Dear design office,

We build robot cells that load small lathes. We need a three-jaw parallel air gripper that centres round blanks, held by the outside or by the bore. We would take 3,000 a year, as a sound mid-priced product: price matters, but so does accuracy that lasts.

Blanks weigh up to 1 kg. Each jaw must travel 8 mm. At 0.5 MPa, measured at the end of a 30 mm finger, each jaw must give 82 N opening and at least 65 N closing. Centring must repeat within 0.02 mm. The duty is 60 cycles a minute. Our air runs at 0.1 to 0.6 MPa, and the jaws must make their full travel at the lowest pressure.

Space by the chuck is tight. Please stay within 65 mm from mounting face to finger seat, a 95 mm circle with the jaws open (air fittings apart), and 420 g. The cells stand indoors at -10 to 60 °C. Fine chips and some coolant mist will reach the gripper.

It must fit what we already have:
- Adapter plate: a 34 mm spigot just under 2 mm high. On a 44 mm circle, three M4 screws come through the plate in line with the jaws, and three M4 threads in the plate lie midway between them. Two 3 mm pins face each other on that circle, 22.5° off the jaw line.
- Fingers: they straddle an 8 h9 seat 20 mm long, with a 2 mm cross key midway between two M4 screws 11 mm apart.
- Air: two M5 fittings with flat gaskets.
- Position switches, which we fit: magnetic, for a groove with a 5 mm mouth and 6.4 mm of width behind it.

We understand that you have CNC mills and lathes, sheet metal work and an assembly room, and that you buy castings, mouldings, extrusions, sintered parts, grinding, heat treatment, plating and printing from regular suppliers.

Regards,
Purchasing, machine-loading cells

# The design

**What a blank asks of each jaw**

A 1 kg blank weighs 9.8 N. Three jaws at the closing target of 65 N, with friction of 0.15 on the work, hold 3 × 65 × 0.15 = 29 N. That is about three times the weight, so twice the weight is left for the robot's moves.

The structure must stand 0.6 MPa. Scaling the opening force gives 82 × 0.6 / 0.5 = 98 N per jaw. With a 30 mm finger this tips the jaw more than it pushes it, so the slide matters as much as the cylinder.

The blank must be centred, so the jaws have to move together. One piston on the axis drives all three.

**Cylinder, wedge and body: the options**

| Choice | Option | At the brief's limits | Result |
|---|---|---|---|
| Bore | 25 mm | 61 % of the area of 32 mm; about 53 N per jaw | Too weak |
| | 32 mm | 402 N out and 363 N back at 0.5 MPa | Chosen |
| | 40 mm | Its 20 mm radius cuts into the 4.5 mm through holes (22 − 2.25 = 19.75 mm) | No wall left |
| Jaw drive | Wedge cam, 39° to the axis | 10.2 mm of piston for 8 mm of jaw | Chosen |
| | Wedge cam, 30° | More force, but 14 mm of piston | Runs out of jaw height |
| | Three bell cranks, 10 mm arms | Each swings about 24° either way | Three levers and pivots more, with line contacts to wear |
| Body | Own extrusion | Arms and switch grooves come with the bar | Chosen |
| | Round bar | Four undercut grooves each, 12,000 long cuts a year | Slow |
| | Die casting | Pores in a bore that must seal and be anodised | Risk of leaks |

The cylinder sits behind the cam. The height adds up as 3 mm of jaw standing proud, 27 mm of cam chamber and wall, 20.5 mm of piston and stroke, a 4 mm cap, a 1.5 mm retaining ring and the 2 mm spigot recess: 58 mm.

One turned diameter of 34.05 mm, before coating, centres the adapter and seats the cap.

**Turning 10.2 mm of piston into 8 mm of jaw**

The cam has three sloping T-shaped lobes, each in a T-slot in a jaw's inner end. It pushes and pulls, so no springs are needed. The ground faces leave 0.1 mm of backlash, and the coats on the piston's stops take about 0.06 mm more of the jaw's travel. At this slope 10 mm of piston would leave 8.1 − 0.1 − 0.06 = 7.94 mm, which is too short. The piston therefore moves 10.2 mm and the jaw 8.26 mm, so the slope is atan(8.26/10.2) = 39.0°.

A 30° slope would put the closed cam's foot at 0.1 + 14.3 = 14.4 mm above the jaw face. The jaw ends at 15 mm, which leaves 0.6 mm of overlap. With 10.2 mm of stroke the overlap is 4.7 mm.

Contact is least at full opening:
- **Opening face:** 483 / 3 / sin 39° = 256 N on about 3.6 × 6.0 mm, or 12 MPa.
- **Closing flanks:** 436 / 3 / sin 39° = 231 N on an estimated 11.3 mm², or 20 MPa.

Hardened, ground steel on both sides suits these rubbing faces.

**What friction leaves at the fingertip**

Each jaw's share of the opening thrust is 402 / 3 = 134 N. I take greased friction as 0.08, an angle of 4.6°.

- The wedge gives 134 / tan(39.0° + 4.6°) = 141 N outward.
- The axial thrust rubs away 0.08 × 134 = 11 N.
- Tipping has a lever of 40.5 mm, from fingertip to mid-wing, against reactions about 13 mm apart. It costs 2 × 0.08 × 40.5 / 13 = 0.50 of the grip.
- Grip is (141 − 11) / 1.50 = 87 N opening. Closing gives 87 × 363 / 402 = 79 N.

At a friction of 0.09 the opening force falls to about 81 N. There is little margin. The sum leaves out seal drag, and also that the cam's thrust eases the tipping.

**Keeping the jaw straight**

Each jaw is a cross in section. Its 8 mm tip fits closely between the guide's flanks and takes side load. Its wings, 16 mm wide, take axial load and tipping. Wing ends and root are free, so each direction is guided once. The running play is 0.02 mm after anodising.

At 0.6 MPa the tipping moment is 98 × 40.5 = 3,970 N·mm. Fully open, about 20 mm of wing still bears, 4.6 mm wide in all on its upper faces. The peak is 6 × 3,970 / (4.6 × 20²) = 13 MPa; the cam's thrust, left out here, eases it. Aluminium 6061-T6 yields at about 275 MPa, so it carries this without liners, which the 24 mm arms have little room for; the wear of its hard-anodised faces has to be tested. Beside the wings the arm keeps 3.7 mm of wall.

**Air, seals and switches**

A 7.8 mm wall parts the cylinder from the cam chamber. It guides the 10 mm stem and holds its seal. The stem takes 10 % of the piston's area on the closing side.

All four seals are nitrile O-rings. The piston carries a split rubber magnet for the customer's switches, and four grooves run the length of the body.

Both M5 ports are at the back, so the hoses leave on one side. Each feeds a 1.5 mm drilling. At 100 mm/s the air there moves at 804 × 100 / 1.77 = 45 m/s. The gripper has no cables; switch leads can follow the hoses.

**Pieces, materials and processes**

| Piece | Material | Process | What the process asks |
|---|---|---|---|
| Body | Aluminium 6061-T6 | Sawn extrusion, turned, fine-bored, milled, hard anodised, bore polished | Room for the coat in every fit |
| Jaw, 3 | Steel C45 | Milled from square bar, hardened, ground, blackened | Open ends for the grinding wheel |
| Cam with stem | Steel C45 | Turned, milled, hardened, ground, stem chromed | Centres at both ends, relief beside the flanks |
| Piston, cap | Aluminium 6061-T6 | Turned, hard anodised | Round features only |
| End plate | Stainless 304 | Laser-cut, drilled, countersunk, tumbled | Flat, with rounded notches |
| Label | PET film | Die-cut | Rounded corners |
| O-rings, 4 | NBR | Bought | Lead-ins on the way in |
| Magnet ring | Ferrite-filled rubber | Bought | Split, to pass the piston's rim |
| Retaining ring | Spring steel | Bought, DIN 472, 34 × 1.5 | Groove in the body |
| M5 × 10 bolt; three M2 × 5 screws | Stainless; zinc-plated steel | Bought | Thread locker |

**Catching three loose jaws with one push**

1. Fit the rod seal in the wall.
2. With the jaw face up, slide in the greased jaws and leave them 10 mm out from closed.
3. Push the cam straight in. The stem finds its hole, and the pointed lobes enter the flared T-slots and draw the jaws in. The lead-ins catch a jaw up to 1.3 mm out of place.
4. Screw on the end plate, which covers the cam chamber.
5. Fit magnet, seal and gasket to the piston, push it onto the stem and tighten the bolt to 5.1 N·m.
6. Fit the cap and its gasket, then the retaining ring. Test for leaks and travel, and stick on the label.

For new piston seals the gripper comes off its adapter, and ring, cap, bolt and piston come out from behind. A plain flat cap would have nothing to pull on, and air through the opening port could shoot it at the fitter, so it has a blind M2 thread in the middle for a pulling screw. The rod seal also needs the end plate and cam out.

**Check against the brief**

| Target | Verdict |
|---|---|
| 8 mm per jaw | Met: 8.26 − 0.1 of backlash − 0.06 for the coats on the piston's stops = 8.10 mm, which leaves 0.1 mm for turning tolerances |
| 82 N opening | Not shown: 87 N at friction 0.08, about 81 N at 0.09, both before the drag of seals and wipers. The sum has to be redone with that drag and the cam's thrust, then tested; if it falls short, the slope must be less than 39° and the piston's stroke longer, for which 7 mm of height is free |
| 65 N closing | To be tested: 79 N worked out |
| 1 kg blank | To be tested with the grip: about three times its weight at 65 N per jaw; at 0.1 MPa only 3 × 79 / 5 × 0.15 = 7 N is left, so a pressure switch must bar lifting below a pressure found in that test |
| Repeat within 0.02 mm, and lastingly | To be tested, new and after wear; the stem's 0.02 mm of play lets the cam shift by as much as the limit, so what reaches the fingertips has to be worked out first |
| 60 cycles a minute | To be tested: 0.1 s each way at 100 mm/s, but with the jaws closed the opening port faces the piston's rim, so the first air passes a gap of at most about 0.3 mm, at the bore's lead-in |
| 0.1 to 0.6 MPa | To be tested with check valves and wipers fitted: 80 N out and 73 N back at 0.1 MPa, against the drag of seals and wipers, and the valves must still open at that pressure |
| 65 mm high | Met: 58 mm |
| 95 mm circle, open | Met as drawn: 83 mm over the wings' corners; to be measured again over the covers |
| 420 g | To be weighed with the wipers and covers: 370 g as drawn, which leaves 50 g for them; the check valves are in the hoses |
| -10 to 60 °C | To be tested, chiefly the seals and grease |
| Chips and mist | Missed: the slides are open to both and have no wipers. They need wipers beside the jaws' tips, within the 3 mm that the fingers straddle, and covers at both ends of each slide, for which the 95 mm circle leaves 6 mm outside; their shape and fixing have to be worked out, and the drag has to be tested against the 82 N |
| Adapter, fingers, fittings, switches | Met: all sizes as given; the magnet's pull on the switches is to be tested |
| Mid price | Not costed, which must be done for 3,000 a year before release; the ground jaws and cam are the dear pieces |

The grip is lost when the air fails, and a falling blank can hurt. The instructions therefore call for a pilot-operated check valve in each hose, close to the port, with a hand vent to empty the cylinder before work on it. The ports stay free for the customer's own fittings. How long it holds a blank has to be tested.

Some weak spots stay open. The stem has only 5 mm of guiding land, so one jaw meeting the work alone loads it hard sideways: up to 483 / tan 39° = 596 N, friction left out. I still have to work out the pressure at the land's edges; if it is too high, the wall must be thicker. The jaws are ground to suit each anodised lot. The blind push of the cam needs a trial batch.

The wipers and covers are not in the model below yet, and I hold back its release for them. The check valves and the pressure switch belong to the cell, so the buyer must be asked to fit them; there is no answer yet.

design.py (build123d, millimetres) builds the pieces and their assembly, and ends with product, the parts list, where each made piece names the folder of its shop programs. Its other words: bodies: what moves as one, the first standing still; joins: how the copies of a body hold; joints: a tree, each at 0 in the pose drawn; flexible: thin and springy; stops: copies that meet at the end of a range; loops: pins that close a linkage; order: each copy with the way it comes from, and how far; show: about six seconds of the product at work; stands: false if it is held, hung or bolted down; mounted: what a wall, door or bench holds; along: threaded on before the wire is fixed; yearly: how many are made in a year; spec: the ratings, loads, sizes and flows of such a product; aside: pushed off its place meanwhile; drives: what moves each axis; tools: tool points with their payload.

FILE: design.py
"""Three-jaw parallel air gripper, long stroke, 32 mm bore: one piston, one wedge cam, three jaws.

Body, cam and plate have jaw 1 along their +X; heights in the body count from its jaw face.
"""
from math import atan, cos, degrees, radians, sin, sqrt, tan

from build123d import *


# Motion
JAWS = 3
JAW_BEARINGS = [360 / JAWS * k for k in range(JAWS)]
BETWEEN_JAWS = 180 / JAWS
JAW_STROKE = 8
PISTON_STROKE = 10.2
BACKLASH = 0.1  # jaw travel lost between the ground faces of lobe and T-slot
SPARE = 0.16  # jaw travel for the coats on the piston's stops and for turning tolerances
JAW_TRAVEL = JAW_STROKE + BACKLASH + SPARE
WEDGE = degrees(atan(JAW_TRAVEL / PISTON_STROKE))  # slope of the lobes to the axis

# The pieces are drawn without their coats, and the plays have room for them
ANODISE = 0.025  # half of it grows outward, so it closes a hole or slot by its thickness
CHROME = 0.01  # on the stem
RUNNING_PLAY = 0.02  # of jaws and stem in the body, once coated

# Body, outside; its threads are tapped oversize (6G) for the anodising
HEIGHT = 58
JAW_PROUD = 3
BODY_H = HEIGHT - JAW_PROUD
BODY_D = 52
SKIN_D = 53  # as extruded, between the arms
ARM_D, ARM_W, ARM_H = 70, 24, 19.5
ARM_STOCK = 1  # turning stock on the extruded arms' ends
ARM_FILLET = 2
ARM_BEVEL_W, ARM_BEVEL_H = 2.2, 1.5
NOSE_R = 0.4  # root of the turned shoulder
EDGE = 0.3

# Switch grooves, a pair beside each of two mounting holes
GROOVE_SPREAD = 20
GROOVED_HOLES, REAR_HOLE = (BETWEEN_JAWS, -BETWEEN_JAWS), 180
GROOVE_MOUTH, GROOVE_W = 5, 6.4
GROOVE_FLOOR, GROOVE_LIP = 20, 24  # from the axis
GROOVE_FLOOR_R, GROOVE_LIP_R = 0.8, 1

MOUNT_PCD = 44
MOUNT_THREAD, MOUNT_THREAD_L = 4, 6
MOUNT_HOLE_D, MOUNT_SEAT_D = 4.5, 8  # for ISO 4762 M4
MOUNT_SEAT_DEPTH = 8
SCALLOP_D = 14  # widens the seat, and clears the land between two grooves
SCALLOP_AT = (MOUNT_PCD - MOUNT_SEAT_D + SCALLOP_D) / 2
RECESS_D, RECESS_DEPTH = 34.05, 2  # centring recess, 34 H9 once anodised
DOWEL_D, DOWEL_DEPTH, DOWEL_SLOT_L, DOWEL_BEARING = 3.03, 3, 4, 22.5  # 3 H9 once anodised, for ISO 2338 pins
DOWEL_PILOT = (2.8, 4)  # diameter and depth before reaming

# Air ports: M5 x 0.8 with a flat seat for gasketed fittings
PORT_THREAD, PORT_THREAD_L = 5, 5
PORT_SEAT_D, PORT_SEAT_DEPTH, PORT_DRILLING_D = 9, 0.5, 1.5
PORT_SPREAD, OPENING_PORT_Z, CLOSING_PORT_Z = 20, 46, 28
PORTS = {"opening": (REAR_HOLE - PORT_SPREAD, OPENING_PORT_Z), "closing": (REAR_HOLE + PORT_SPREAD, CLOSING_PORT_Z)}

# Cylinder
BORE = 32
BORE_FLOOR = 27
LEAD_L, LEAD_W = 1.2, 0.4  # lead-in for the seals
RING_T, RING_GROOVE_D, RING_GROOVE_W = 1.5, 35.7, 1.6  # DIN 472 for a 34 bore
RING_WEB, RING_LUG, RING_EYE_D, RING_GAP = 3.3, 5.4, 2.5, 7
RING_GROOVE_Z = BODY_H - RECESS_DEPTH - RING_GROOVE_W
RING_LEAD_L = 0.6  # eases the cap gasket past the groove's inner edge
RING_Z = BODY_H - RECESS_DEPTH - RING_T  # the air holds cap and ring against the groove's outer wall
CAP_T, CAP_PLAY = 4, 0.12
CAP_THREAD, CAP_THREAD_L = 2, 2  # blind, for a pulling screw
CAP_FLOAT = 0.2  # the cap sinks so far to its shoulder, which lets the ring in
CAP_Z = RING_Z - CAP_T
CAP_SEAT_Z = CAP_Z - CAP_FLOAT
STEM_HOLE_D = 10
STEM_D = STEM_HOLE_D - ANODISE - RUNNING_PLAY - 2 * CHROME
CHAMBER_D, CHAMBER_H = 20, 19.2
LOBE_POCKET_W, LOBE_POCKET_REACH = 7.5, 19

# Nitrile O-rings (bore, cord) and their grooves (diameter, width)
PISTON_SEAL, PISTON_GLAND = (27.5, 2.5), (27.6, 3.2)
ROD_SEAL, ROD_GLAND = (9.8, 1.9), (13.2, 2.5)  # JIS P10
CAP_GASKET, CAP_GLAND = (31.5, 1.5), (31.6, 2)
STEM_GASKET, STEM_GLAND = (9.5, 1.5), (12.3, 2)  # JIS S10
ROD_SEAL_LAND = 1.2  # over the seal; the long land lies under it, next to the wedge
ROD_SEAL_Z = BORE_FLOOR - ROD_SEAL_LAND - ROD_GLAND[1] / 2

# Piston
PISTON_PLAY = 0.12
PISTON_D = BORE - PISTON_PLAY
PISTON_Z = BORE_FLOOR + PISTON_STROKE
PISTON_L = CAP_Z - PISTON_Z
BOSS_D, BOSS_H, PISTON_LAND = 16, 0.5, 1.1  # the bosses are the stops, and let the air behind the piston
MAGNET_GLAND = (25, 3)
MAGNET_OD, MAGNET_T, MAGNET_SLIT = 31, 2.8, 0.5
PISTON_SEAL_Z = BOSS_H + PISTON_LAND + PISTON_GLAND[1] / 2
MAGNET_Z = PISTON_L - BOSS_H - PISTON_LAND - MAGNET_GLAND[1] / 2
SOCKET_DEPTH, STEM_GASKET_Z = 3.7, 1.9  # the stem's seat in the piston
BOLT_D, BOLT_L, BOLT_HEAD_D, BOLT_HEAD_H, BOLT_KEY = 5, 10, 8.5, 5, 4  # ISO 4762
BOLT_HOLE_D, BOLT_SEAT_D, BOLT_SEAT_DEPTH, BOLT_THREAD_L = 5.5, 9.5, 5.1, 10

# Jaw; heights count from the finger pad, and x from the outer end
JAW_REACH = 32.5  # outer end from the axis, closed
JAW_L = 29.5
JAW_H = 18
TIP_W, TIP_R = 7.98, 1  # the middle of 8 h9, which locates the finger
WING_W, WING_Z, WING_T = 16, 8, 5
ROOT_W = 10
JAW_CHAMFER = 0.5
GUIDE_PLAY = ANODISE + RUNNING_PLAY  # on tip and wings
MITRE_L, MITRE_W = 2, 3.5  # on the wings: lets the three noses meet
JAW_LEAD, TIP_LEAD_L = 0.5, 3.5  # lead-ins on the nose, for the guide's close fits
PAD_L, PAD_STEP = 20, 5
FINGER_THREAD, FINGER_THREAD_L, FINGER_PITCH = 4, 8, 11
KEY_W, KEY_DEPTH = 2.01, 2  # cross groove, the middle of 2 H9
FINGER_L = 30  # the user's finger, at whose end the grip is rated

# Jaw guides; the edges between root and wings are left square
GUIDE_TIP_W, GUIDE_WING_W, GUIDE_ROOT_W, GUIDE_H = TIP_W + GUIDE_PLAY, 16.6, 10.4, 15.6
GUIDE_WING_Z = WING_Z - JAW_PROUD
GUIDE_OPENINGS = [(GUIDE_TIP_W, 0, GUIDE_WING_Z + WING_T), (GUIDE_WING_W, GUIDE_WING_Z, GUIDE_WING_Z + WING_T),
                  (GUIDE_ROOT_W, GUIDE_WING_Z + WING_T / 2, GUIDE_H)]  # width, from, to

# Wedge; depths count square to the jaw's sloping face
SLOPE_TOP = 9.5  # where that face meets the jaw's top, from the axis, closed
T_LIP, T_DEPTH = 1.8, 4.5
T_NECK_W, T_HEAD_W = 3.4, 6.4
T_PLAY = BACKLASH * cos(radians(WEDGE)) / 2
T_SIDE_PLAY, T_RELIEF = 0.2, 0.7  # a face; the relief makes room for the grinding wheel
LOBE_W, LOBE_NECK_W = T_HEAD_W - 2 * T_SIDE_PLAY, T_NECK_W - 2 * T_SIDE_PLAY
T_LEAD_L, T_LEAD_W = 1, 0.5  # lead-ins on a lobe's tip and on the T-slot's lips
JAW_LOADING = 10  # how far out the jaws stand to take the cam; the lead-ins catch 1.3 to either side

# Cam
CAM_D, CAM_H, HUB_D, HUB_FILLET, STEM_FILLET = 32.5, 8.5, 12, 4.5, 0.6
CAM_RECESS_D, CAM_RECESS_DEPTH = 15, 1.8  # the lobes' feet dip into the end plate's notches
CENTRE_D, CENTRE_DRILL_D, CENTRE_DEPTH, CENTRE_ANGLE = 3.35, 1.6, 3.4, 60  # DIN 332 A centre hole, for grinding the stem
CAM_CLEAR = 0.1  # the feet stop so far inside the jaw face, open
CAM_Z = PISTON_STROKE + CAM_CLEAR
CAM_L = PISTON_Z + SOCKET_DEPTH - CAM_Z

# End plate and its ISO 7046 screws
PLATE_SEAT_D, PLATE_SEAT_DEPTH = 33, 1.6
PLATE_D, PLATE_T = 32.5, 1.52
NOTCH_W, NOTCH_END, NOTCH_R = 8.8, 6.5, 0.8
SCREW_PCD, SCREW_HOLE_D, SCREW_SINK_D = 25, 2.4, 4.4  # ISO 15065 countersink
SCREW_D, SCREW_L, SCREW_HEAD_D, SCREW_HEAD_H, SCREW_THREAD_L = 2, 5, 3.8, 1.2, 4.6
PLATE_Z = PLATE_SEAT_DEPTH - PLATE_T

# Rating label
LABEL_W, LABEL_H, LABEL_T, LABEL_R, LABEL_Z = 26, 16, 0.1, 1, 45.5

PITCH = {2: 0.4, 4: 0.7, 5: 0.8}  # ISO metric coarse
TAP_ROOM = 2  # pitches of core hole under a blind thread
MOUTH = 0.2  # chamfer at the mouth of a hole


def core_hole(d, length):
    """Diameter and depth of the drilled hole for a blind thread."""
    return d - PITCH[d], length + TAP_ROOM * PITCH[d]


def tapped_holes(d, length, angle=90):
    """Blind threads with chamfered mouths, at the current locations."""
    core, depth = core_hole(d, length)
    CounterSinkHole(d / 2, d / 2 + MOUTH, length, angle)
    Hole(core / 2, depth)


def slope_plane(x, z):
    """The wedge face through (x, 0, z): its x runs up the slope, its z points into the jaw."""
    a = radians(WEDGE)
    return Plane((x, 0, z), x_dir=(sin(a), 0, cos(a)), z_dir=(cos(a), 0, -sin(a)))


JAW_SLOPE = slope_plane(SLOPE_TOP - JAW_REACH, JAW_H)
CAM_SLOPE = slope_plane(SLOPE_TOP, JAW_H - JAW_PROUD - CAM_Z)
OPENING_FACE, CLOSING_FACE = T_DEPTH - T_PLAY, T_LIP + T_PLAY  # of a lobe, above that plane
# Along the slope: where the T-slot starts, and where a lobe's closing flanks end
SLOT_MOUTH = JAW_SLOPE.to_local_coords(Vector(-JAW_L, 0, WING_Z + JAW_LEAD)).X
LOBE_END = (CAM_H - CAM_SLOPE.origin.Z) / cos(radians(WEDGE)) + CLOSING_FACE * tan(radians(WEDGE))


def body_profile():
    """The extruded section: a round core, three arms and four switch grooves."""
    with BuildSketch() as profile:
        with PolarLocations(0, JAWS):
            Rectangle(ARM_D, ARM_W, align=(Align.MIN, Align.CENTER))
        Circle(ARM_D / 2 + ARM_STOCK, mode=Mode.INTERSECT)
        Circle(SKIN_D / 2)
        on_skin = lambda v: abs(v.center().length - SKIN_D / 2) < 0.01
        fillet([v for v in profile.vertices() if on_skin(v)], ARM_FILLET)
        fillet([v for v in profile.vertices() if v.center().length > ARM_D / 2], ARM_STOCK / 2)
        grooves = [hole + side * GROOVE_SPREAD for hole in GROOVED_HOLES for side in (-1, 1)]
        with Locations(*[Rot(0, 0, a) * Pos(GROOVE_FLOOR, 0) for a in grooves]):
            RectangleRounded(GROOVE_LIP - GROOVE_FLOOR, GROOVE_W, GROOVE_FLOOR_R, align=(Align.MIN, Align.CENTER), mode=Mode.SUBTRACT)
            with Locations((GROOVE_FLOOR_R, 0)):
                Rectangle(SKIN_D / 2 - GROOVE_FLOOR, GROOVE_MOUTH, align=(Align.MIN, Align.CENTER), mode=Mode.SUBTRACT)
        mouths = [Vector(SKIN_D / 2, 0).rotate(Axis.Z, a) for a in grooves]
        fillet([v for v in profile.vertices() if on_skin(v) and any((v.center() - m).length < GROOVE_W / 2 for m in mouths)], GROOVE_LIP_R)
    return profile.sketch


def arm_end(y, under=0):
    """How far an arm's curved end reaches at y from its middle, or a layer under that end."""
    return sqrt((ARM_D / 2 - under) ** 2 - y ** 2)


def mouth_flare(width, low, high):
    """What the lead-in chamfer takes away round one opening of a guide, on its arm's end."""
    x, y, r, out = arm_end(width / 2, EDGE), width / 2, ARM_D / 2 - EDGE, WING_T / 2
    with BuildPart() as flare:
        with BuildSketch():
            Polygon((x, -y), (x + out, -y - out), (x + out, y + out), (x, y), align=None)
        extrude(amount=ARM_H)
        with BuildSketch(Plane.XZ):
            Polygon((r, low), (r + out, low - out), (r + out, high + out), (r, high), align=None)
        revolve(axis=Axis.Z, mode=Mode.INTERSECT)
    return flare.part


def make_body():
    section, flares = body_profile(), [mouth_flare(*opening) for opening in GUIDE_OPENINGS]
    with BuildPart() as body:
        extrude(section, amount=BODY_H)

        # Turned outside: round part, arm ends and their bevel
        with BuildSketch(Plane.XZ) as outside:
            Polygon((0, 0), (ARM_D / 2 - ARM_BEVEL_W, 0), (ARM_D / 2, ARM_BEVEL_H), (ARM_D / 2, ARM_H - EDGE), (ARM_D / 2 - EDGE, ARM_H),
                    (BODY_D / 2, ARM_H), (BODY_D / 2, BODY_H - EDGE), (BODY_D / 2 - EDGE, BODY_H), (0, BODY_H), align=None)
            fillet(outside.vertices().sort_by_distance((BODY_D / 2, ARM_H, 0))[0], NOSE_R)
        revolve(axis=Axis.Z, mode=Mode.INTERSECT)
        corners = [Vector(arm_end(ARM_W / 2), side * ARM_W / 2, ARM_H / 2).rotate(Axis.Z, a) for a in JAW_BEARINGS for side in (-1, 1)]
        chamfer([body.edges().sort_by_distance(corner)[0] for corner in corners], EDGE)

        # Plate seat, cam chamber, stem guide, cylinder and cap seat
        with BuildSketch(Plane.XZ):
            Polygon((0, 0), (PLATE_SEAT_D / 2 + EDGE, 0), (PLATE_SEAT_D / 2, EDGE), (PLATE_SEAT_D / 2, PLATE_SEAT_DEPTH),
                    (CHAMBER_D / 2 + EDGE, PLATE_SEAT_DEPTH), (CHAMBER_D / 2, PLATE_SEAT_DEPTH + EDGE), (CHAMBER_D / 2, CHAMBER_H),
                    (STEM_HOLE_D / 2 + EDGE, CHAMBER_H), (STEM_HOLE_D / 2, CHAMBER_H + EDGE), (STEM_HOLE_D / 2, BORE_FLOOR),
                    (BORE / 2, BORE_FLOOR), (BORE / 2, CAP_SEAT_Z - LEAD_L), (BORE / 2 + LEAD_W, CAP_SEAT_Z), (RECESS_D / 2, CAP_SEAT_Z),
                    (RECESS_D / 2, RING_GROOVE_Z - RING_LEAD_L), (RECESS_D / 2 + EDGE, RING_GROOVE_Z), (RECESS_D / 2, RING_GROOVE_Z),
                    (RECESS_D / 2, BODY_H - LEAD_W), (RECESS_D / 2 + LEAD_W, BODY_H), (0, BODY_H), align=None)
            with Locations((0, ROD_SEAL_Z)):
                Rectangle(ROD_GLAND[0] / 2, ROD_GLAND[1], align=(Align.MIN, Align.CENTER))
            with Locations((0, RING_GROOVE_Z)):
                Rectangle(RING_GROOVE_D / 2, RING_GROOVE_W, align=(Align.MIN, Align.MIN))
        revolve(axis=Axis.Z, mode=Mode.SUBTRACT)

        # Cross-shaped jaw guides, chamfered round their mouths
        with BuildSketch(*[Plane.YZ.rotated((0, 0, a)) for a in JAW_BEARINGS]):
            lip = GUIDE_TIP_W / 2
            Polygon((0, 0), (lip + EDGE, 0), (lip, EDGE), (lip, GUIDE_WING_Z - EDGE), (lip + EDGE, GUIDE_WING_Z), (0, GUIDE_WING_Z), align=None)
            mirror(about=Plane.YZ)
            with Locations((0, GUIDE_WING_Z)):
                Rectangle(GUIDE_WING_W, WING_T, align=(Align.CENTER, Align.MIN))
                Rectangle(GUIDE_ROOT_W, GUIDE_H - GUIDE_WING_Z, align=(Align.CENTER, Align.MIN))
        extrude(amount=ARM_D / 2, mode=Mode.SUBTRACT)
        with PolarLocations(0, JAWS):
            for flare in flares:
                add(flare, mode=Mode.SUBTRACT)

        # Room for the cam's lobes
        with BuildSketch():
            with PolarLocations(LOBE_POCKET_REACH / 2, JAWS):
                SlotOverall(LOBE_POCKET_REACH, LOBE_POCKET_W)
        extrude(amount=CHAMBER_H, mode=Mode.SUBTRACT)

        # Through holes, with screw seats that open outward
        with BuildSketch():
            with PolarLocations(MOUNT_PCD / 2, 1, REAR_HOLE):
                Circle(MOUNT_SEAT_D / 2)
                Rectangle(MOUNT_SEAT_D, MOUNT_SEAT_D, align=(Align.MIN, Align.CENTER))
            with Locations(*[Rot(0, 0, a) * Pos(SCALLOP_AT, 0) for a in GROOVED_HOLES]):
                Circle(SCALLOP_D / 2)
        extrude(amount=MOUNT_SEAT_DEPTH, mode=Mode.SUBTRACT)
        with Locations((0, 0, BODY_H)):
            with PolarLocations(MOUNT_PCD / 2, JAWS, BETWEEN_JAWS):
                CounterSinkHole(MOUNT_HOLE_D / 2, MOUNT_HOLE_D / 2 + MOUTH, BODY_H, 90)

            # Mounting threads, dowel hole and locating slot
            with PolarLocations(MOUNT_PCD / 2, JAWS):
                tapped_holes(MOUNT_THREAD, MOUNT_THREAD_L)
            with PolarLocations(MOUNT_PCD / 2, 1, DOWEL_BEARING + 180):
                CounterSinkHole(DOWEL_D / 2, DOWEL_D / 2 + MOUTH, DOWEL_DEPTH, 90)
                Hole(DOWEL_PILOT[0] / 2, DOWEL_PILOT[1])
        with BuildSketch(Plane.XY.offset(BODY_H)):
            with PolarLocations(MOUNT_PCD / 2, 1, DOWEL_BEARING):
                SlotOverall(DOWEL_SLOT_L, DOWEL_D)
        extrude(amount=-DOWEL_DEPTH, mode=Mode.SUBTRACT)

        # Threads for the end plate
        with Locations(Pos(0, 0, PLATE_SEAT_DEPTH) * Rot(180, 0, 0)):
            with PolarLocations(SCREW_PCD / 2, JAWS, BETWEEN_JAWS):
                tapped_holes(SCREW_D, SCREW_THREAD_L)

        # Air ports, each with a drilling into its end of the bore
        with Locations(*[Rot(0, 0, a) * Pos(BODY_D / 2 - PORT_SEAT_DEPTH, 0, z) * Rot(0, 90, 0) for a, z in PORTS.values()]):
            Cylinder(PORT_SEAT_D / 2, 2 * PORT_SEAT_DEPTH, align=(Align.CENTER, Align.CENTER, Align.MIN), mode=Mode.SUBTRACT)
            tapped_holes(PORT_THREAD, PORT_THREAD_L)
            Hole(PORT_DRILLING_D / 2, (BODY_D - BORE) / 2)
    return body.part


def make_jaw():
    with BuildPart() as jaw:
        # Cross section
        with BuildSketch(Plane.YZ) as cross:
            Rectangle(TIP_W, JAW_H, align=(Align.CENTER, Align.MIN))
            with Locations((0, WING_Z + WING_T / 2)):
                Rectangle(WING_W, WING_T - GUIDE_PLAY)
                Rectangle(ROOT_W, JAW_H - WING_Z - WING_T / 2, align=(Align.CENTER, Align.MIN))
            corners = cross.vertices()
            chamfer(corners.group_by(Axis.X)[0] + corners.group_by(Axis.X)[-1] + corners.group_by(Axis.Y)[-1], JAW_CHAMFER)
            fillet(cross.vertices().group_by(Axis.Y)[0], TIP_R)
        extrude(amount=-JAW_L)

        # Step that passes over the end plate, and the finger's cross groove
        with BuildSketch(Plane.XZ):
            with Locations((-PAD_L, 0)):
                Rectangle(JAW_L - PAD_L, PAD_STEP, align=(Align.MAX, Align.MIN))
            with Locations((-PAD_L / 2, 0)):
                Rectangle(KEY_W, KEY_DEPTH, align=(Align.CENTER, Align.MIN))
        extrude(amount=WING_W, both=True, mode=Mode.SUBTRACT)

        # Mitres on the wings' inner corners
        with BuildSketch():
            Polygon((-JAW_L, WING_W / 2 - MITRE_W), (MITRE_L - JAW_L, WING_W / 2), (-JAW_L, WING_W / 2), align=None)
            mirror(about=Plane.XZ)
        extrude(amount=JAW_H, dir=(0, 0, 1), mode=Mode.SUBTRACT)

        # Lead-ins on the tip's flanks, at the nose and at the pad
        for x, length, height in ((-JAW_L, TIP_LEAD_L, WING_Z + GUIDE_PLAY / 2), (-PAD_L, JAW_LEAD, PAD_STEP)):
            with BuildSketch():
                Polygon((x, TIP_W / 2 - JAW_LEAD), (x + length, TIP_W / 2), (x, TIP_W / 2), align=None)
                mirror(about=Plane.XZ)
            extrude(amount=height, dir=(0, 0, 1), mode=Mode.SUBTRACT)

        # Sloping face with the T-slot for a lobe
        split(bisect_by=JAW_SLOPE, keep=Keep.TOP)
        with Locations(JAW_SLOPE):
            Box(2 * JAW_L, T_NECK_W, 2 * T_DEPTH, mode=Mode.SUBTRACT)
            with Locations((0, 0, (T_LIP + T_DEPTH) / 2)):
                Box(2 * JAW_L, T_HEAD_W, T_DEPTH - T_LIP, mode=Mode.SUBTRACT)

        # The slot's mouth, square to the slope and flared between the lips: it gathers the lobe, and bevels the wings' underside
        with BuildSketch(JAW_SLOPE):
            with Locations((SLOT_MOUTH, 0)):
                Rectangle(JAW_L, 2 * WING_W, align=(Align.MAX, Align.CENTER))
        extrude(amount=2 * T_DEPTH, mode=Mode.SUBTRACT)
        with BuildSketch(JAW_SLOPE):
            with Locations((SLOT_MOUTH + T_LEAD_L / 2, 0)):
                Trapezoid(T_NECK_W + 2 * T_LEAD_W, T_LEAD_L, degrees(atan(T_LEAD_L / T_LEAD_W)), rotation=-90)
        extrude(amount=T_LIP, mode=Mode.SUBTRACT)

        # Finger threads
        with Locations(Pos(-PAD_L / 2, 0, 0) * Rot(180, 0, 0)):
            with GridLocations(FINGER_PITCH, 0, 2, 1):
                tapped_holes(FINGER_THREAD, FINGER_THREAD_L)
    return jaw.part


def make_cam():
    """Three sloping T-lobes on a hub, in one piece with the stem"""
    with BuildPart() as cam:
        with BuildSketch() as star:
            with PolarLocations(0, JAWS):
                Rectangle(CAM_D, LOBE_W, align=(Align.MIN, Align.CENTER))
            Circle(CAM_D / 2, mode=Mode.INTERSECT)
            Circle(HUB_D / 2)
            fillet([v for v in star.vertices() if v.center().length < HUB_D], HUB_FILLET)
        extrude(amount=CAM_H)

        # The lobes' tips are pointed, to find the T-slots
        with BuildSketch(Plane.XZ):
            Polygon((CAM_D / 2 - T_LEAD_W, CAM_H), (CAM_D / 2, CAM_H - T_LEAD_L), (CAM_D, CAM_H - T_LEAD_L), (CAM_D, CAM_H), align=None)
        revolve(axis=Axis.Z, mode=Mode.SUBTRACT)
        with BuildSketch(*[Plane(Rot(0, 0, a) * CAM_SLOPE.location) for a in JAW_BEARINGS]):
            Polygon((LOBE_END - T_LEAD_L, LOBE_W / 2), (LOBE_END + T_LEAD_L, LOBE_W / 2 - 2 * T_LEAD_W), (LOBE_END + T_LEAD_L, LOBE_W / 2), align=None)
            mirror(about=Plane.XZ)
        extrude(amount=T_DEPTH, both=True, mode=Mode.SUBTRACT)

        # Each lobe: the face that opens the jaw, and two grooves whose outer flanks close it
        with Locations(*[Rot(0, 0, a) * CAM_SLOPE.location for a in JAW_BEARINGS]):
            with Locations((0, 0, OPENING_FACE)):
                Box(CAM_D, 2 * LOBE_W, CAM_H, align=(Align.CENTER, Align.CENTER, Align.MIN), mode=Mode.SUBTRACT)
            with Locations(*[(0, side * (LOBE_NECK_W + LOBE_W) / 2, -T_RELIEF) for side in (-1, 1)]):
                Box(CAM_D, LOBE_W, T_RELIEF + CLOSING_FACE, align=(Align.CENTER, Align.CENTER, Align.MIN), mode=Mode.SUBTRACT)

        # Recess over the end plate, with a centre hole
        with Locations(Rot(180, 0, 0)):
            Hole(CAM_RECESS_D / 2, CAM_RECESS_DEPTH)
            with Locations((0, 0, -CAM_RECESS_DEPTH)):
                CounterSinkHole(CENTRE_DRILL_D / 2, CENTRE_D / 2, CENTRE_DEPTH, CENTRE_ANGLE)

        # Stem, with a lead-in for the seals; the mouth of the piston bolt's thread is the second centre
        with BuildSketch(Plane.XZ):
            Polygon((0, CAM_H), (STEM_D / 2, CAM_H), (STEM_D / 2, CAM_L - LEAD_L), (STEM_D / 2 - LEAD_W, CAM_L), (0, CAM_L), align=None)
        revolve(axis=Axis.Z)
        fillet(cam.edges().filter_by(GeomType.CIRCLE).filter_by_position(Axis.Z, CAM_H, CAM_H).filter_by(lambda e: e.is_closed), STEM_FILLET)
        with Locations((0, 0, CAM_L)):
            tapped_holes(BOLT_D, BOLT_THREAD_L, CENTRE_ANGLE)
    return cam.part


def make_piston():
    """Seal groove below, magnet groove above; the stem's socket has a groove for its gasket"""
    with BuildPart() as piston:
        with BuildSketch(Plane.XZ) as half:
            with Locations((0, BOSS_H)):
                Rectangle(PISTON_D / 2, PISTON_L - 2 * BOSS_H, align=(Align.MIN, Align.MIN))
            chamfer(half.vertices().group_by(Axis.X)[-1], EDGE)
            Rectangle(BOSS_D / 2, PISTON_L, align=(Align.MIN, Align.MIN))
            for z, (d, w) in ((PISTON_SEAL_Z, PISTON_GLAND), (MAGNET_Z, MAGNET_GLAND)):
                with Locations((d / 2, z)):
                    Rectangle(PISTON_D, w, align=(Align.MIN, Align.CENTER), mode=Mode.SUBTRACT)
            with Locations((0, STEM_GASKET_Z)):
                Rectangle(STEM_GLAND[0], STEM_GLAND[1], mode=Mode.SUBTRACT)
        revolve(axis=Axis.Z)
        with Locations(Rot(180, 0, 0)):
            CounterSinkHole(STEM_HOLE_D / 2, STEM_HOLE_D / 2 + EDGE, SOCKET_DEPTH, 90)
        with Locations((0, 0, PISTON_L)):
            CounterSinkHole(BOLT_SEAT_D / 2, BOLT_SEAT_D / 2 + EDGE, BOLT_SEAT_DEPTH, 90)
            Hole(BOLT_HOLE_D / 2)
    return piston.part


def make_cap():
    """Closes the bore, between its shoulder and the retaining ring"""
    with BuildPart() as cap:
        with BuildSketch(Plane.XZ) as half:
            Rectangle((RECESS_D - CAP_PLAY) / 2, CAP_T, align=(Align.MIN, Align.MIN))
            chamfer(half.vertices().group_by(Axis.X)[-1], EDGE)
            with Locations((CAP_GLAND[0] / 2, CAP_T / 2)):
                Rectangle(RECESS_D, CAP_GLAND[1], align=(Align.MIN, Align.CENTER), mode=Mode.SUBTRACT)
        revolve(axis=Axis.Z)
        with Locations((0, 0, CAP_T)):
            tapped_holes(CAP_THREAD, CAP_THREAD_L)
    return cap.part


def plate_outline():
    with BuildSketch() as outline:
        Circle(PLATE_D / 2)
        with PolarLocations(NOTCH_END, JAWS):
            Rectangle(PLATE_D, NOTCH_W, align=(Align.MIN, Align.CENTER), mode=Mode.SUBTRACT)
        fillet(outline.vertices(), NOTCH_R)
    return outline.sketch


def make_end_plate():
    """Covers the cam chamber; its notches clear the jaws"""
    outline = plate_outline()
    with BuildPart() as plate:
        extrude(outline, amount=PLATE_T)
        with Locations(Rot(180, 0, 0)):
            with PolarLocations(SCREW_PCD / 2, JAWS, BETWEEN_JAWS):
                CounterSinkHole(SCREW_HOLE_D / 2, SCREW_SINK_D / 2, counter_sink_angle=90)
    return plate.part


def make_label():
    """Self-adhesive silver film, lying round the body."""
    with BuildPart() as label:
        arc = degrees(LABEL_W / (BODY_D / 2))
        with BuildSketch(Plane.XZ.rotated((0, 0, -arc / 2))):
            with Locations((BODY_D / 2, 0)):
                Rectangle(LABEL_T, LABEL_H, align=(Align.MIN, Align.CENTER))
        revolve(axis=Axis.Z, revolution_arc=arc)
        fillet(label.edges().sort_by(SortBy.LENGTH)[:4], LABEL_R)
    return label.part


def o_ring(bore, cord):
    with BuildPart() as ring:
        Torus((bore + cord) / 2, cord / 2)
    return ring.part


def make_piston_seal():
    return o_ring(*PISTON_SEAL)


def make_rod_seal():
    return o_ring(*ROD_SEAL)


def make_cap_gasket():
    return o_ring(*CAP_GASKET)


def make_stem_gasket():
    return o_ring(*STEM_GASKET)


def make_magnet_ring():
    """Rubber magnet that works the optional switches; it is split, to open over the piston's rim"""
    with BuildPart() as magnet:
        Cylinder(MAGNET_OD / 2, MAGNET_T)
        Hole(MAGNET_GLAND[0] / 2)
        Box(MAGNET_OD, MAGNET_SLIT, MAGNET_T, align=(Align.MIN, Align.CENTER, Align.CENTER), mode=Mode.SUBTRACT)
    return magnet.part


def make_retaining_ring():
    """DIN 472 ring as it sits in its groove"""
    with BuildPart() as ring:
        with BuildSketch():
            Circle(RING_GROOVE_D / 2)
            with Locations((RING_WEB / 4, 0)):
                Circle(RING_GROOVE_D / 2 - RING_WEB * 3 / 4, mode=Mode.SUBTRACT)
            eye = degrees((RING_GAP + RING_LUG) / (RING_GROOVE_D - RING_LUG))
            with Locations(*[Rot(0, 0, side * eye) * Pos((RING_GROOVE_D - RING_LUG) / 2 - EDGE, 0) for side in (-1, 1)]):
                Circle(RING_LUG / 2 - EDGE)
                Rectangle(RING_LUG / 2, RING_LUG - 2 * EDGE, align=(Align.MIN, Align.CENTER))
                Circle(RING_EYE_D / 2, mode=Mode.SUBTRACT)
            Polygon((0, 0), Vector(RING_GROOVE_D, 0).rotate(Axis.Z, -eye / 2), Vector(RING_GROOVE_D, 0).rotate(Axis.Z, eye / 2), align=None, mode=Mode.SUBTRACT)
        extrude(amount=RING_T)
    return ring.part


def make_piston_bolt():
    with BuildPart() as bolt:
        Cylinder(BOLT_HEAD_D / 2, BOLT_HEAD_H, align=(Align.CENTER, Align.CENTER, Align.MIN))
        Cylinder(BOLT_D / 2, BOLT_L, align=(Align.CENTER, Align.CENTER, Align.MAX))
        rims = bolt.edges().filter_by(GeomType.CIRCLE).sort_by(Axis.Z)
        chamfer([rims[0], rims[-1]], PITCH[BOLT_D] / 2)
        with BuildSketch(Plane.XY.offset(BOLT_HEAD_H)):
            RegularPolygon(BOLT_KEY / 2, 6, major_radius=False)
        extrude(amount=-BOLT_HEAD_H / 2, mode=Mode.SUBTRACT)
    return bolt.part


def make_plate_screw():
    """ISO 7046 countersunk screw with a cross recess; the origin is the top of its head"""
    with BuildPart() as screw:
        with BuildSketch(Plane.XZ):
            Polygon((0, 0), (0, -SCREW_L), (SCREW_D / 2 - MOUTH, -SCREW_L), (SCREW_D / 2, MOUTH - SCREW_L),
                    (SCREW_D / 2, -SCREW_HEAD_H), (SCREW_HEAD_D / 2, (SCREW_HEAD_D - SCREW_D) / 2 - SCREW_HEAD_H), (SCREW_HEAD_D / 2, 0), align=None)
        revolve(axis=Axis.Z)
        with BuildSketch(Plane.XZ, Plane.YZ):
            Polygon((-SCREW_D / 2, 0), (-SCREW_D / 8, -SCREW_D / 2), (SCREW_D / 8, -SCREW_D / 2), (SCREW_D / 2, 0), align=None)
        extrude(amount=SCREW_D / 8, both=True, mode=Mode.SUBTRACT)
    return screw.part


FRAME = Pos(0, 0, JAW_PROUD) * Rot(0, 0, -90)


def level(z):
    return FRAME * Pos(0, 0, z)


def point(bearing, radius, z):
    """A place in the product, from its bearing, radius and height in the body."""
    return list((FRAME * Rot(0, 0, bearing) * Pos(radius, 0, z)).position)


def way(bearing, out, up):
    return list(Vector(point(bearing, out, up)) - FRAME.position)


if __name__ == "__main__":
    jaw, screw = make_jaw(), make_plate_screw()
    assembly = Compound(children=[
        FRAME * make_body(),  # Body-1
        *[FRAME * Rot(0, 0, a) * Pos(JAW_REACH, 0, -JAW_PROUD) * jaw for a in JAW_BEARINGS],  # Jaw
        level(CAM_Z) * make_cam(),  # Cam-1
        level(PISTON_Z) * make_piston(),  # Piston-1
        level(PISTON_Z + PISTON_SEAL_Z) * make_piston_seal(),  # Piston seal-1
        level(PISTON_Z + MAGNET_Z) * make_magnet_ring(),  # Magnet ring-1
        level(PISTON_Z + STEM_GASKET_Z) * make_stem_gasket(),  # Stem gasket-1
        level(CAP_Z - BOLT_SEAT_DEPTH) * make_piston_bolt(),  # Piston bolt-1
        level(ROD_SEAL_Z) * make_rod_seal(),  # Rod seal-1
        level(CAP_Z) * make_cap(),  # Cap-1
        level(CAP_Z + CAP_T / 2) * make_cap_gasket(),  # Cap gasket-1
        level(RING_Z) * Rot(0, 0, -90) * make_retaining_ring(),  # Retaining ring-1
        level(PLATE_Z) * make_end_plate(),  # End plate-1
        *[level(PLATE_Z) * Rot(0, 0, a + BETWEEN_JAWS) * Pos(SCREW_PCD / 2, 0, 0) * Rot(180, 0, 0) * screw for a in JAW_BEARINGS],  # Plate screw
        level(LABEL_Z) * make_label(),  # Label-1
    ])

UP, DOWN = [0, 0, 1], [0, 0, -1]
NUMBERED = list(enumerate(JAW_BEARINGS, 1))
T_HEAD = (CAM_SLOPE.location * Pos(0, 0, (T_LIP + T_DEPTH) / 2)).position  # middle of a lobe's head, in the cam
ENGAGED = (T_HEAD.X - (T_HEAD.Z - CAM_RECESS_DEPTH) * tan(radians(WEDGE)), CAM_Z + CAM_RECESS_DEPTH)


def nitrile(size):
    return {"bought": "ORING {}x{}".format(*size), "material": "rubber NBR", "finish": "black rubber"}


product = {
    "name": "Three-jaw parallel air gripper, long stroke, 32 mm bore",
    "yearly": 3000,
    "pieces": {
        "Body": {"folder": "body", "material": "aluminium 6061-T6", "finish": "anodised aluminium"},
        "Jaw": {"folder": "jaw", "material": "steel C45", "finish": "blackened steel"},
        "Cam": {"folder": "cam", "material": "steel C45", "finish": "blackened steel"},
        "Piston": {"folder": "piston", "material": "aluminium 6061-T6", "finish": "anodised aluminium"},
        "Cap": {"folder": "cap", "material": "aluminium 6061-T6", "finish": "anodised aluminium"},
        "End plate": {"folder": "end_plate", "material": "stainless steel 304", "finish": "stainless steel"},
        # The film is laid round the body by hand
        "Label": {"folder": "label", "material": "PET", "finish": "#d5d9de plastic"},
        "Piston seal": nitrile(PISTON_SEAL),
        "Rod seal": nitrile(ROD_SEAL),
        "Cap gasket": nitrile(CAP_GASKET),
        "Stem gasket": nitrile(STEM_GASKET),
        # The magnet's rubber is filled with ferrite
        "Magnet ring": {"bought": f"split rubber magnet ring {MAGNET_OD} x {MAGNET_GLAND[0]} x {MAGNET_T}", "material": "rubber NBR", "finish": "#3a302c rubber", "grams": 2.7},
        "Retaining ring": {"bought": "DIN 472 internal circlip 34 x 1.5, phosphated", "material": "spring steel", "finish": "blackened steel", "flexible": True, "grams": 3.2},
        "Piston bolt": {"bought": f"ISO4762 M{BOLT_D}x{BOLT_L}", "material": "stainless steel 304", "finish": "stainless steel"},
        "Plate screw": {"bought": f"ISO 7046 cross-recess countersunk screw M{SCREW_D}x{SCREW_L}", "material": "cold-heading steel C10C", "finish": "zinc steel", "grams": 0.14,
                        "threads": [{"male": True, "d": SCREW_D, "pitch": PITCH[SCREW_D], "from": [0, 0, -SCREW_HEAD_H], "to": [0, 0, -SCREW_L]}]},
    },
    "bodies": {
        "body": ["Body-1"],
        "piston": ["Piston-1", "Cam-1", "Piston bolt-1", "Piston seal-1", "Magnet ring-1", "Stem gasket-1"],
        **{f"jaw {n}": [f"Jaw-{n}"] for n, a in NUMBERED},
    },
    # The piston bolt (5.1 N m) and the plate screws (0.2 N m) are also set with thread locker
    "joins": [["Label-1", "Body-1", "glue"], ["Retaining ring-1", "Body-1", "snap"]],
    "joints": [
        {"name": "piston", "type": "slide", "on": "body", "moves": "piston", "at": point(0, 0, ROD_SEAL_Z), "axis": DOWN, "range": [0, PISTON_STROKE]},
        *[{"name": f"jaw {n}", "type": "slide", "on": "body", "moves": f"jaw {n}", "at": point(a, JAW_REACH - PAD_L / 2, GUIDE_WING_Z + WING_T / 2),
           "axis": way(a, 1, 0), "range": [0, JAW_TRAVEL]} for n, a in NUMBERED],
    ],
    "loops": [{"between": [f"jaw {n}", "piston"], "type": "slot", "at": point(a, *ENGAGED), "axis": way(a + 90, 1, 0),
               "along": way(a, sin(radians(WEDGE)), cos(radians(WEDGE)))} for n, a in NUMBERED],
    "stops": [{"joint": "piston", "at": 0, "between": ["Piston-1", "Cap-1"]},
              {"joint": "piston", "at": PISTON_STROKE, "between": ["Piston-1", "Body-1"]}],
    # Supply: air at 0.1 to 0.6 MPa from an outside 5/2 valve, which is also the stop circuit. There are no cables.
    # The cell needs a pilot-operated check valve with a hand vent in each hose, close to the port.
    # The opening port feeds the cap side (402 N at 0.5 MPa, 483 N at 0.6), the closing port the stem side.
    # The ratings are those of opening; closing gives 363 N and 436 N
    "drives": [{"joint": "piston", "by": ["Body-1", "Piston-1"], "rated": 402, "peak": 483, "speed": 100, "brake": False}],
    "tools": [{"on": "Jaw-1", "at": point(0, JAW_REACH - PAD_L / 2, -JAW_PROUD), "payload_kg": 1}],
    "order": [
        {"put": ["Body-1"]},
        {"put": ["Rod seal-1"], "from": DOWN, "travel": 30},
        *[{"put": [f"Jaw-{n}"], "from": way(a, 1, 0), "travel": 35} for n, a in NUMBERED],
        # Jaw face up, the greased jaws lie in their guides at the loading place, and nothing holds them. One straight push:
        # the stem finds its guide, the lobes' tips enter the T-slots, and their flanks draw the three jaws shut.
        {"put": ["Cam-1"], "from": DOWN, "travel": 45, "aside": {f"Jaw-{n}": way(a, JAW_LOADING, 0) for n, a in NUMBERED}},
        {"put": ["End plate-1"], "from": DOWN, "travel": 10},
        {"put": [f"Plate screw-{n}" for n, a in NUMBERED], "from": DOWN, "travel": 12},
        {"group": "piston", "steps": [
            {"put": ["Piston-1"]},
            {"put": ["Magnet ring-1"], "from": UP, "travel": 10},
            {"put": ["Piston seal-1"], "from": DOWN, "travel": 10},
            {"put": ["Stem gasket-1"], "from": DOWN, "travel": 10}]},
        {"put": ["@piston"], "from": UP, "travel": 25},
        {"put": ["Piston bolt-1"], "from": UP, "travel": 28},
        {"group": "cap", "steps": [{"put": ["Cap-1"]}, {"put": ["Cap gasket-1"], "from": UP, "travel": 8}]},
        {"put": ["@cap"], "from": UP, "travel": 12},
        {"put": ["Retaining ring-1"], "from": UP, "travel": 8},
        {"put": ["Label-1"], "from": way(0, 1, 0), "travel": 10},
    ],
    "show": [{"move": {"piston": PISTON_STROKE}, "seconds": 1.2}, {"move": {"piston": PISTON_STROKE * 0.4}, "seconds": 1},
             {"move": {"piston": PISTON_STROKE * 0.4}, "seconds": 1}, {"move": {"piston": PISTON_STROKE}, "seconds": 1},
             {"move": {"piston": 0}, "seconds": 1.5}],
    "stands": False,
    "mounted": ["Body-1"],
    "spec": {
        "grams": 370,
        "size": [None, None, HEIGHT],
        "mates": [["Body-1", f"PCD {MOUNT_PCD}"], ["Body-1", f"M{MOUNT_THREAD}"], ["Body-1", f"M{PORT_THREAD}"], ["Jaw-1", f"M{FINGER_THREAD}"]],
        # Each jaw opens with 82 N at 0.5 MPa, and 98 N at 0.6, on a finger 30 long.
        "work": [{"drive": "piston", "by": "fluid", "out": "jaw 1", "travel": JAW_STROKE, "newtons": JAWS * 82, "rated": 402}],
        "loads": [{"in": "Body-1", "bar": 6}, {"joint": "piston", "newtons": 483},
                  *[{"on": f"Jaw-{n}", "newtons": 98, "way": way(a, -1, 0), "at": point(a, JAW_REACH - PAD_L / 2, -JAW_PROUD - FINGER_L)} for n, a in NUMBERED]],
        "flows": [{"of": "air", "bar": 6, "bore": 1.2, "in": point(a, BODY_D / 2 - PORT_THREAD_L / 2, z), "out": point(a + 180, (BORE + BOSS_D) / 4, z),
                   "open": {"piston": PISTON_STROKE / 2}} for a, z in PORTS.values()],
    },
}
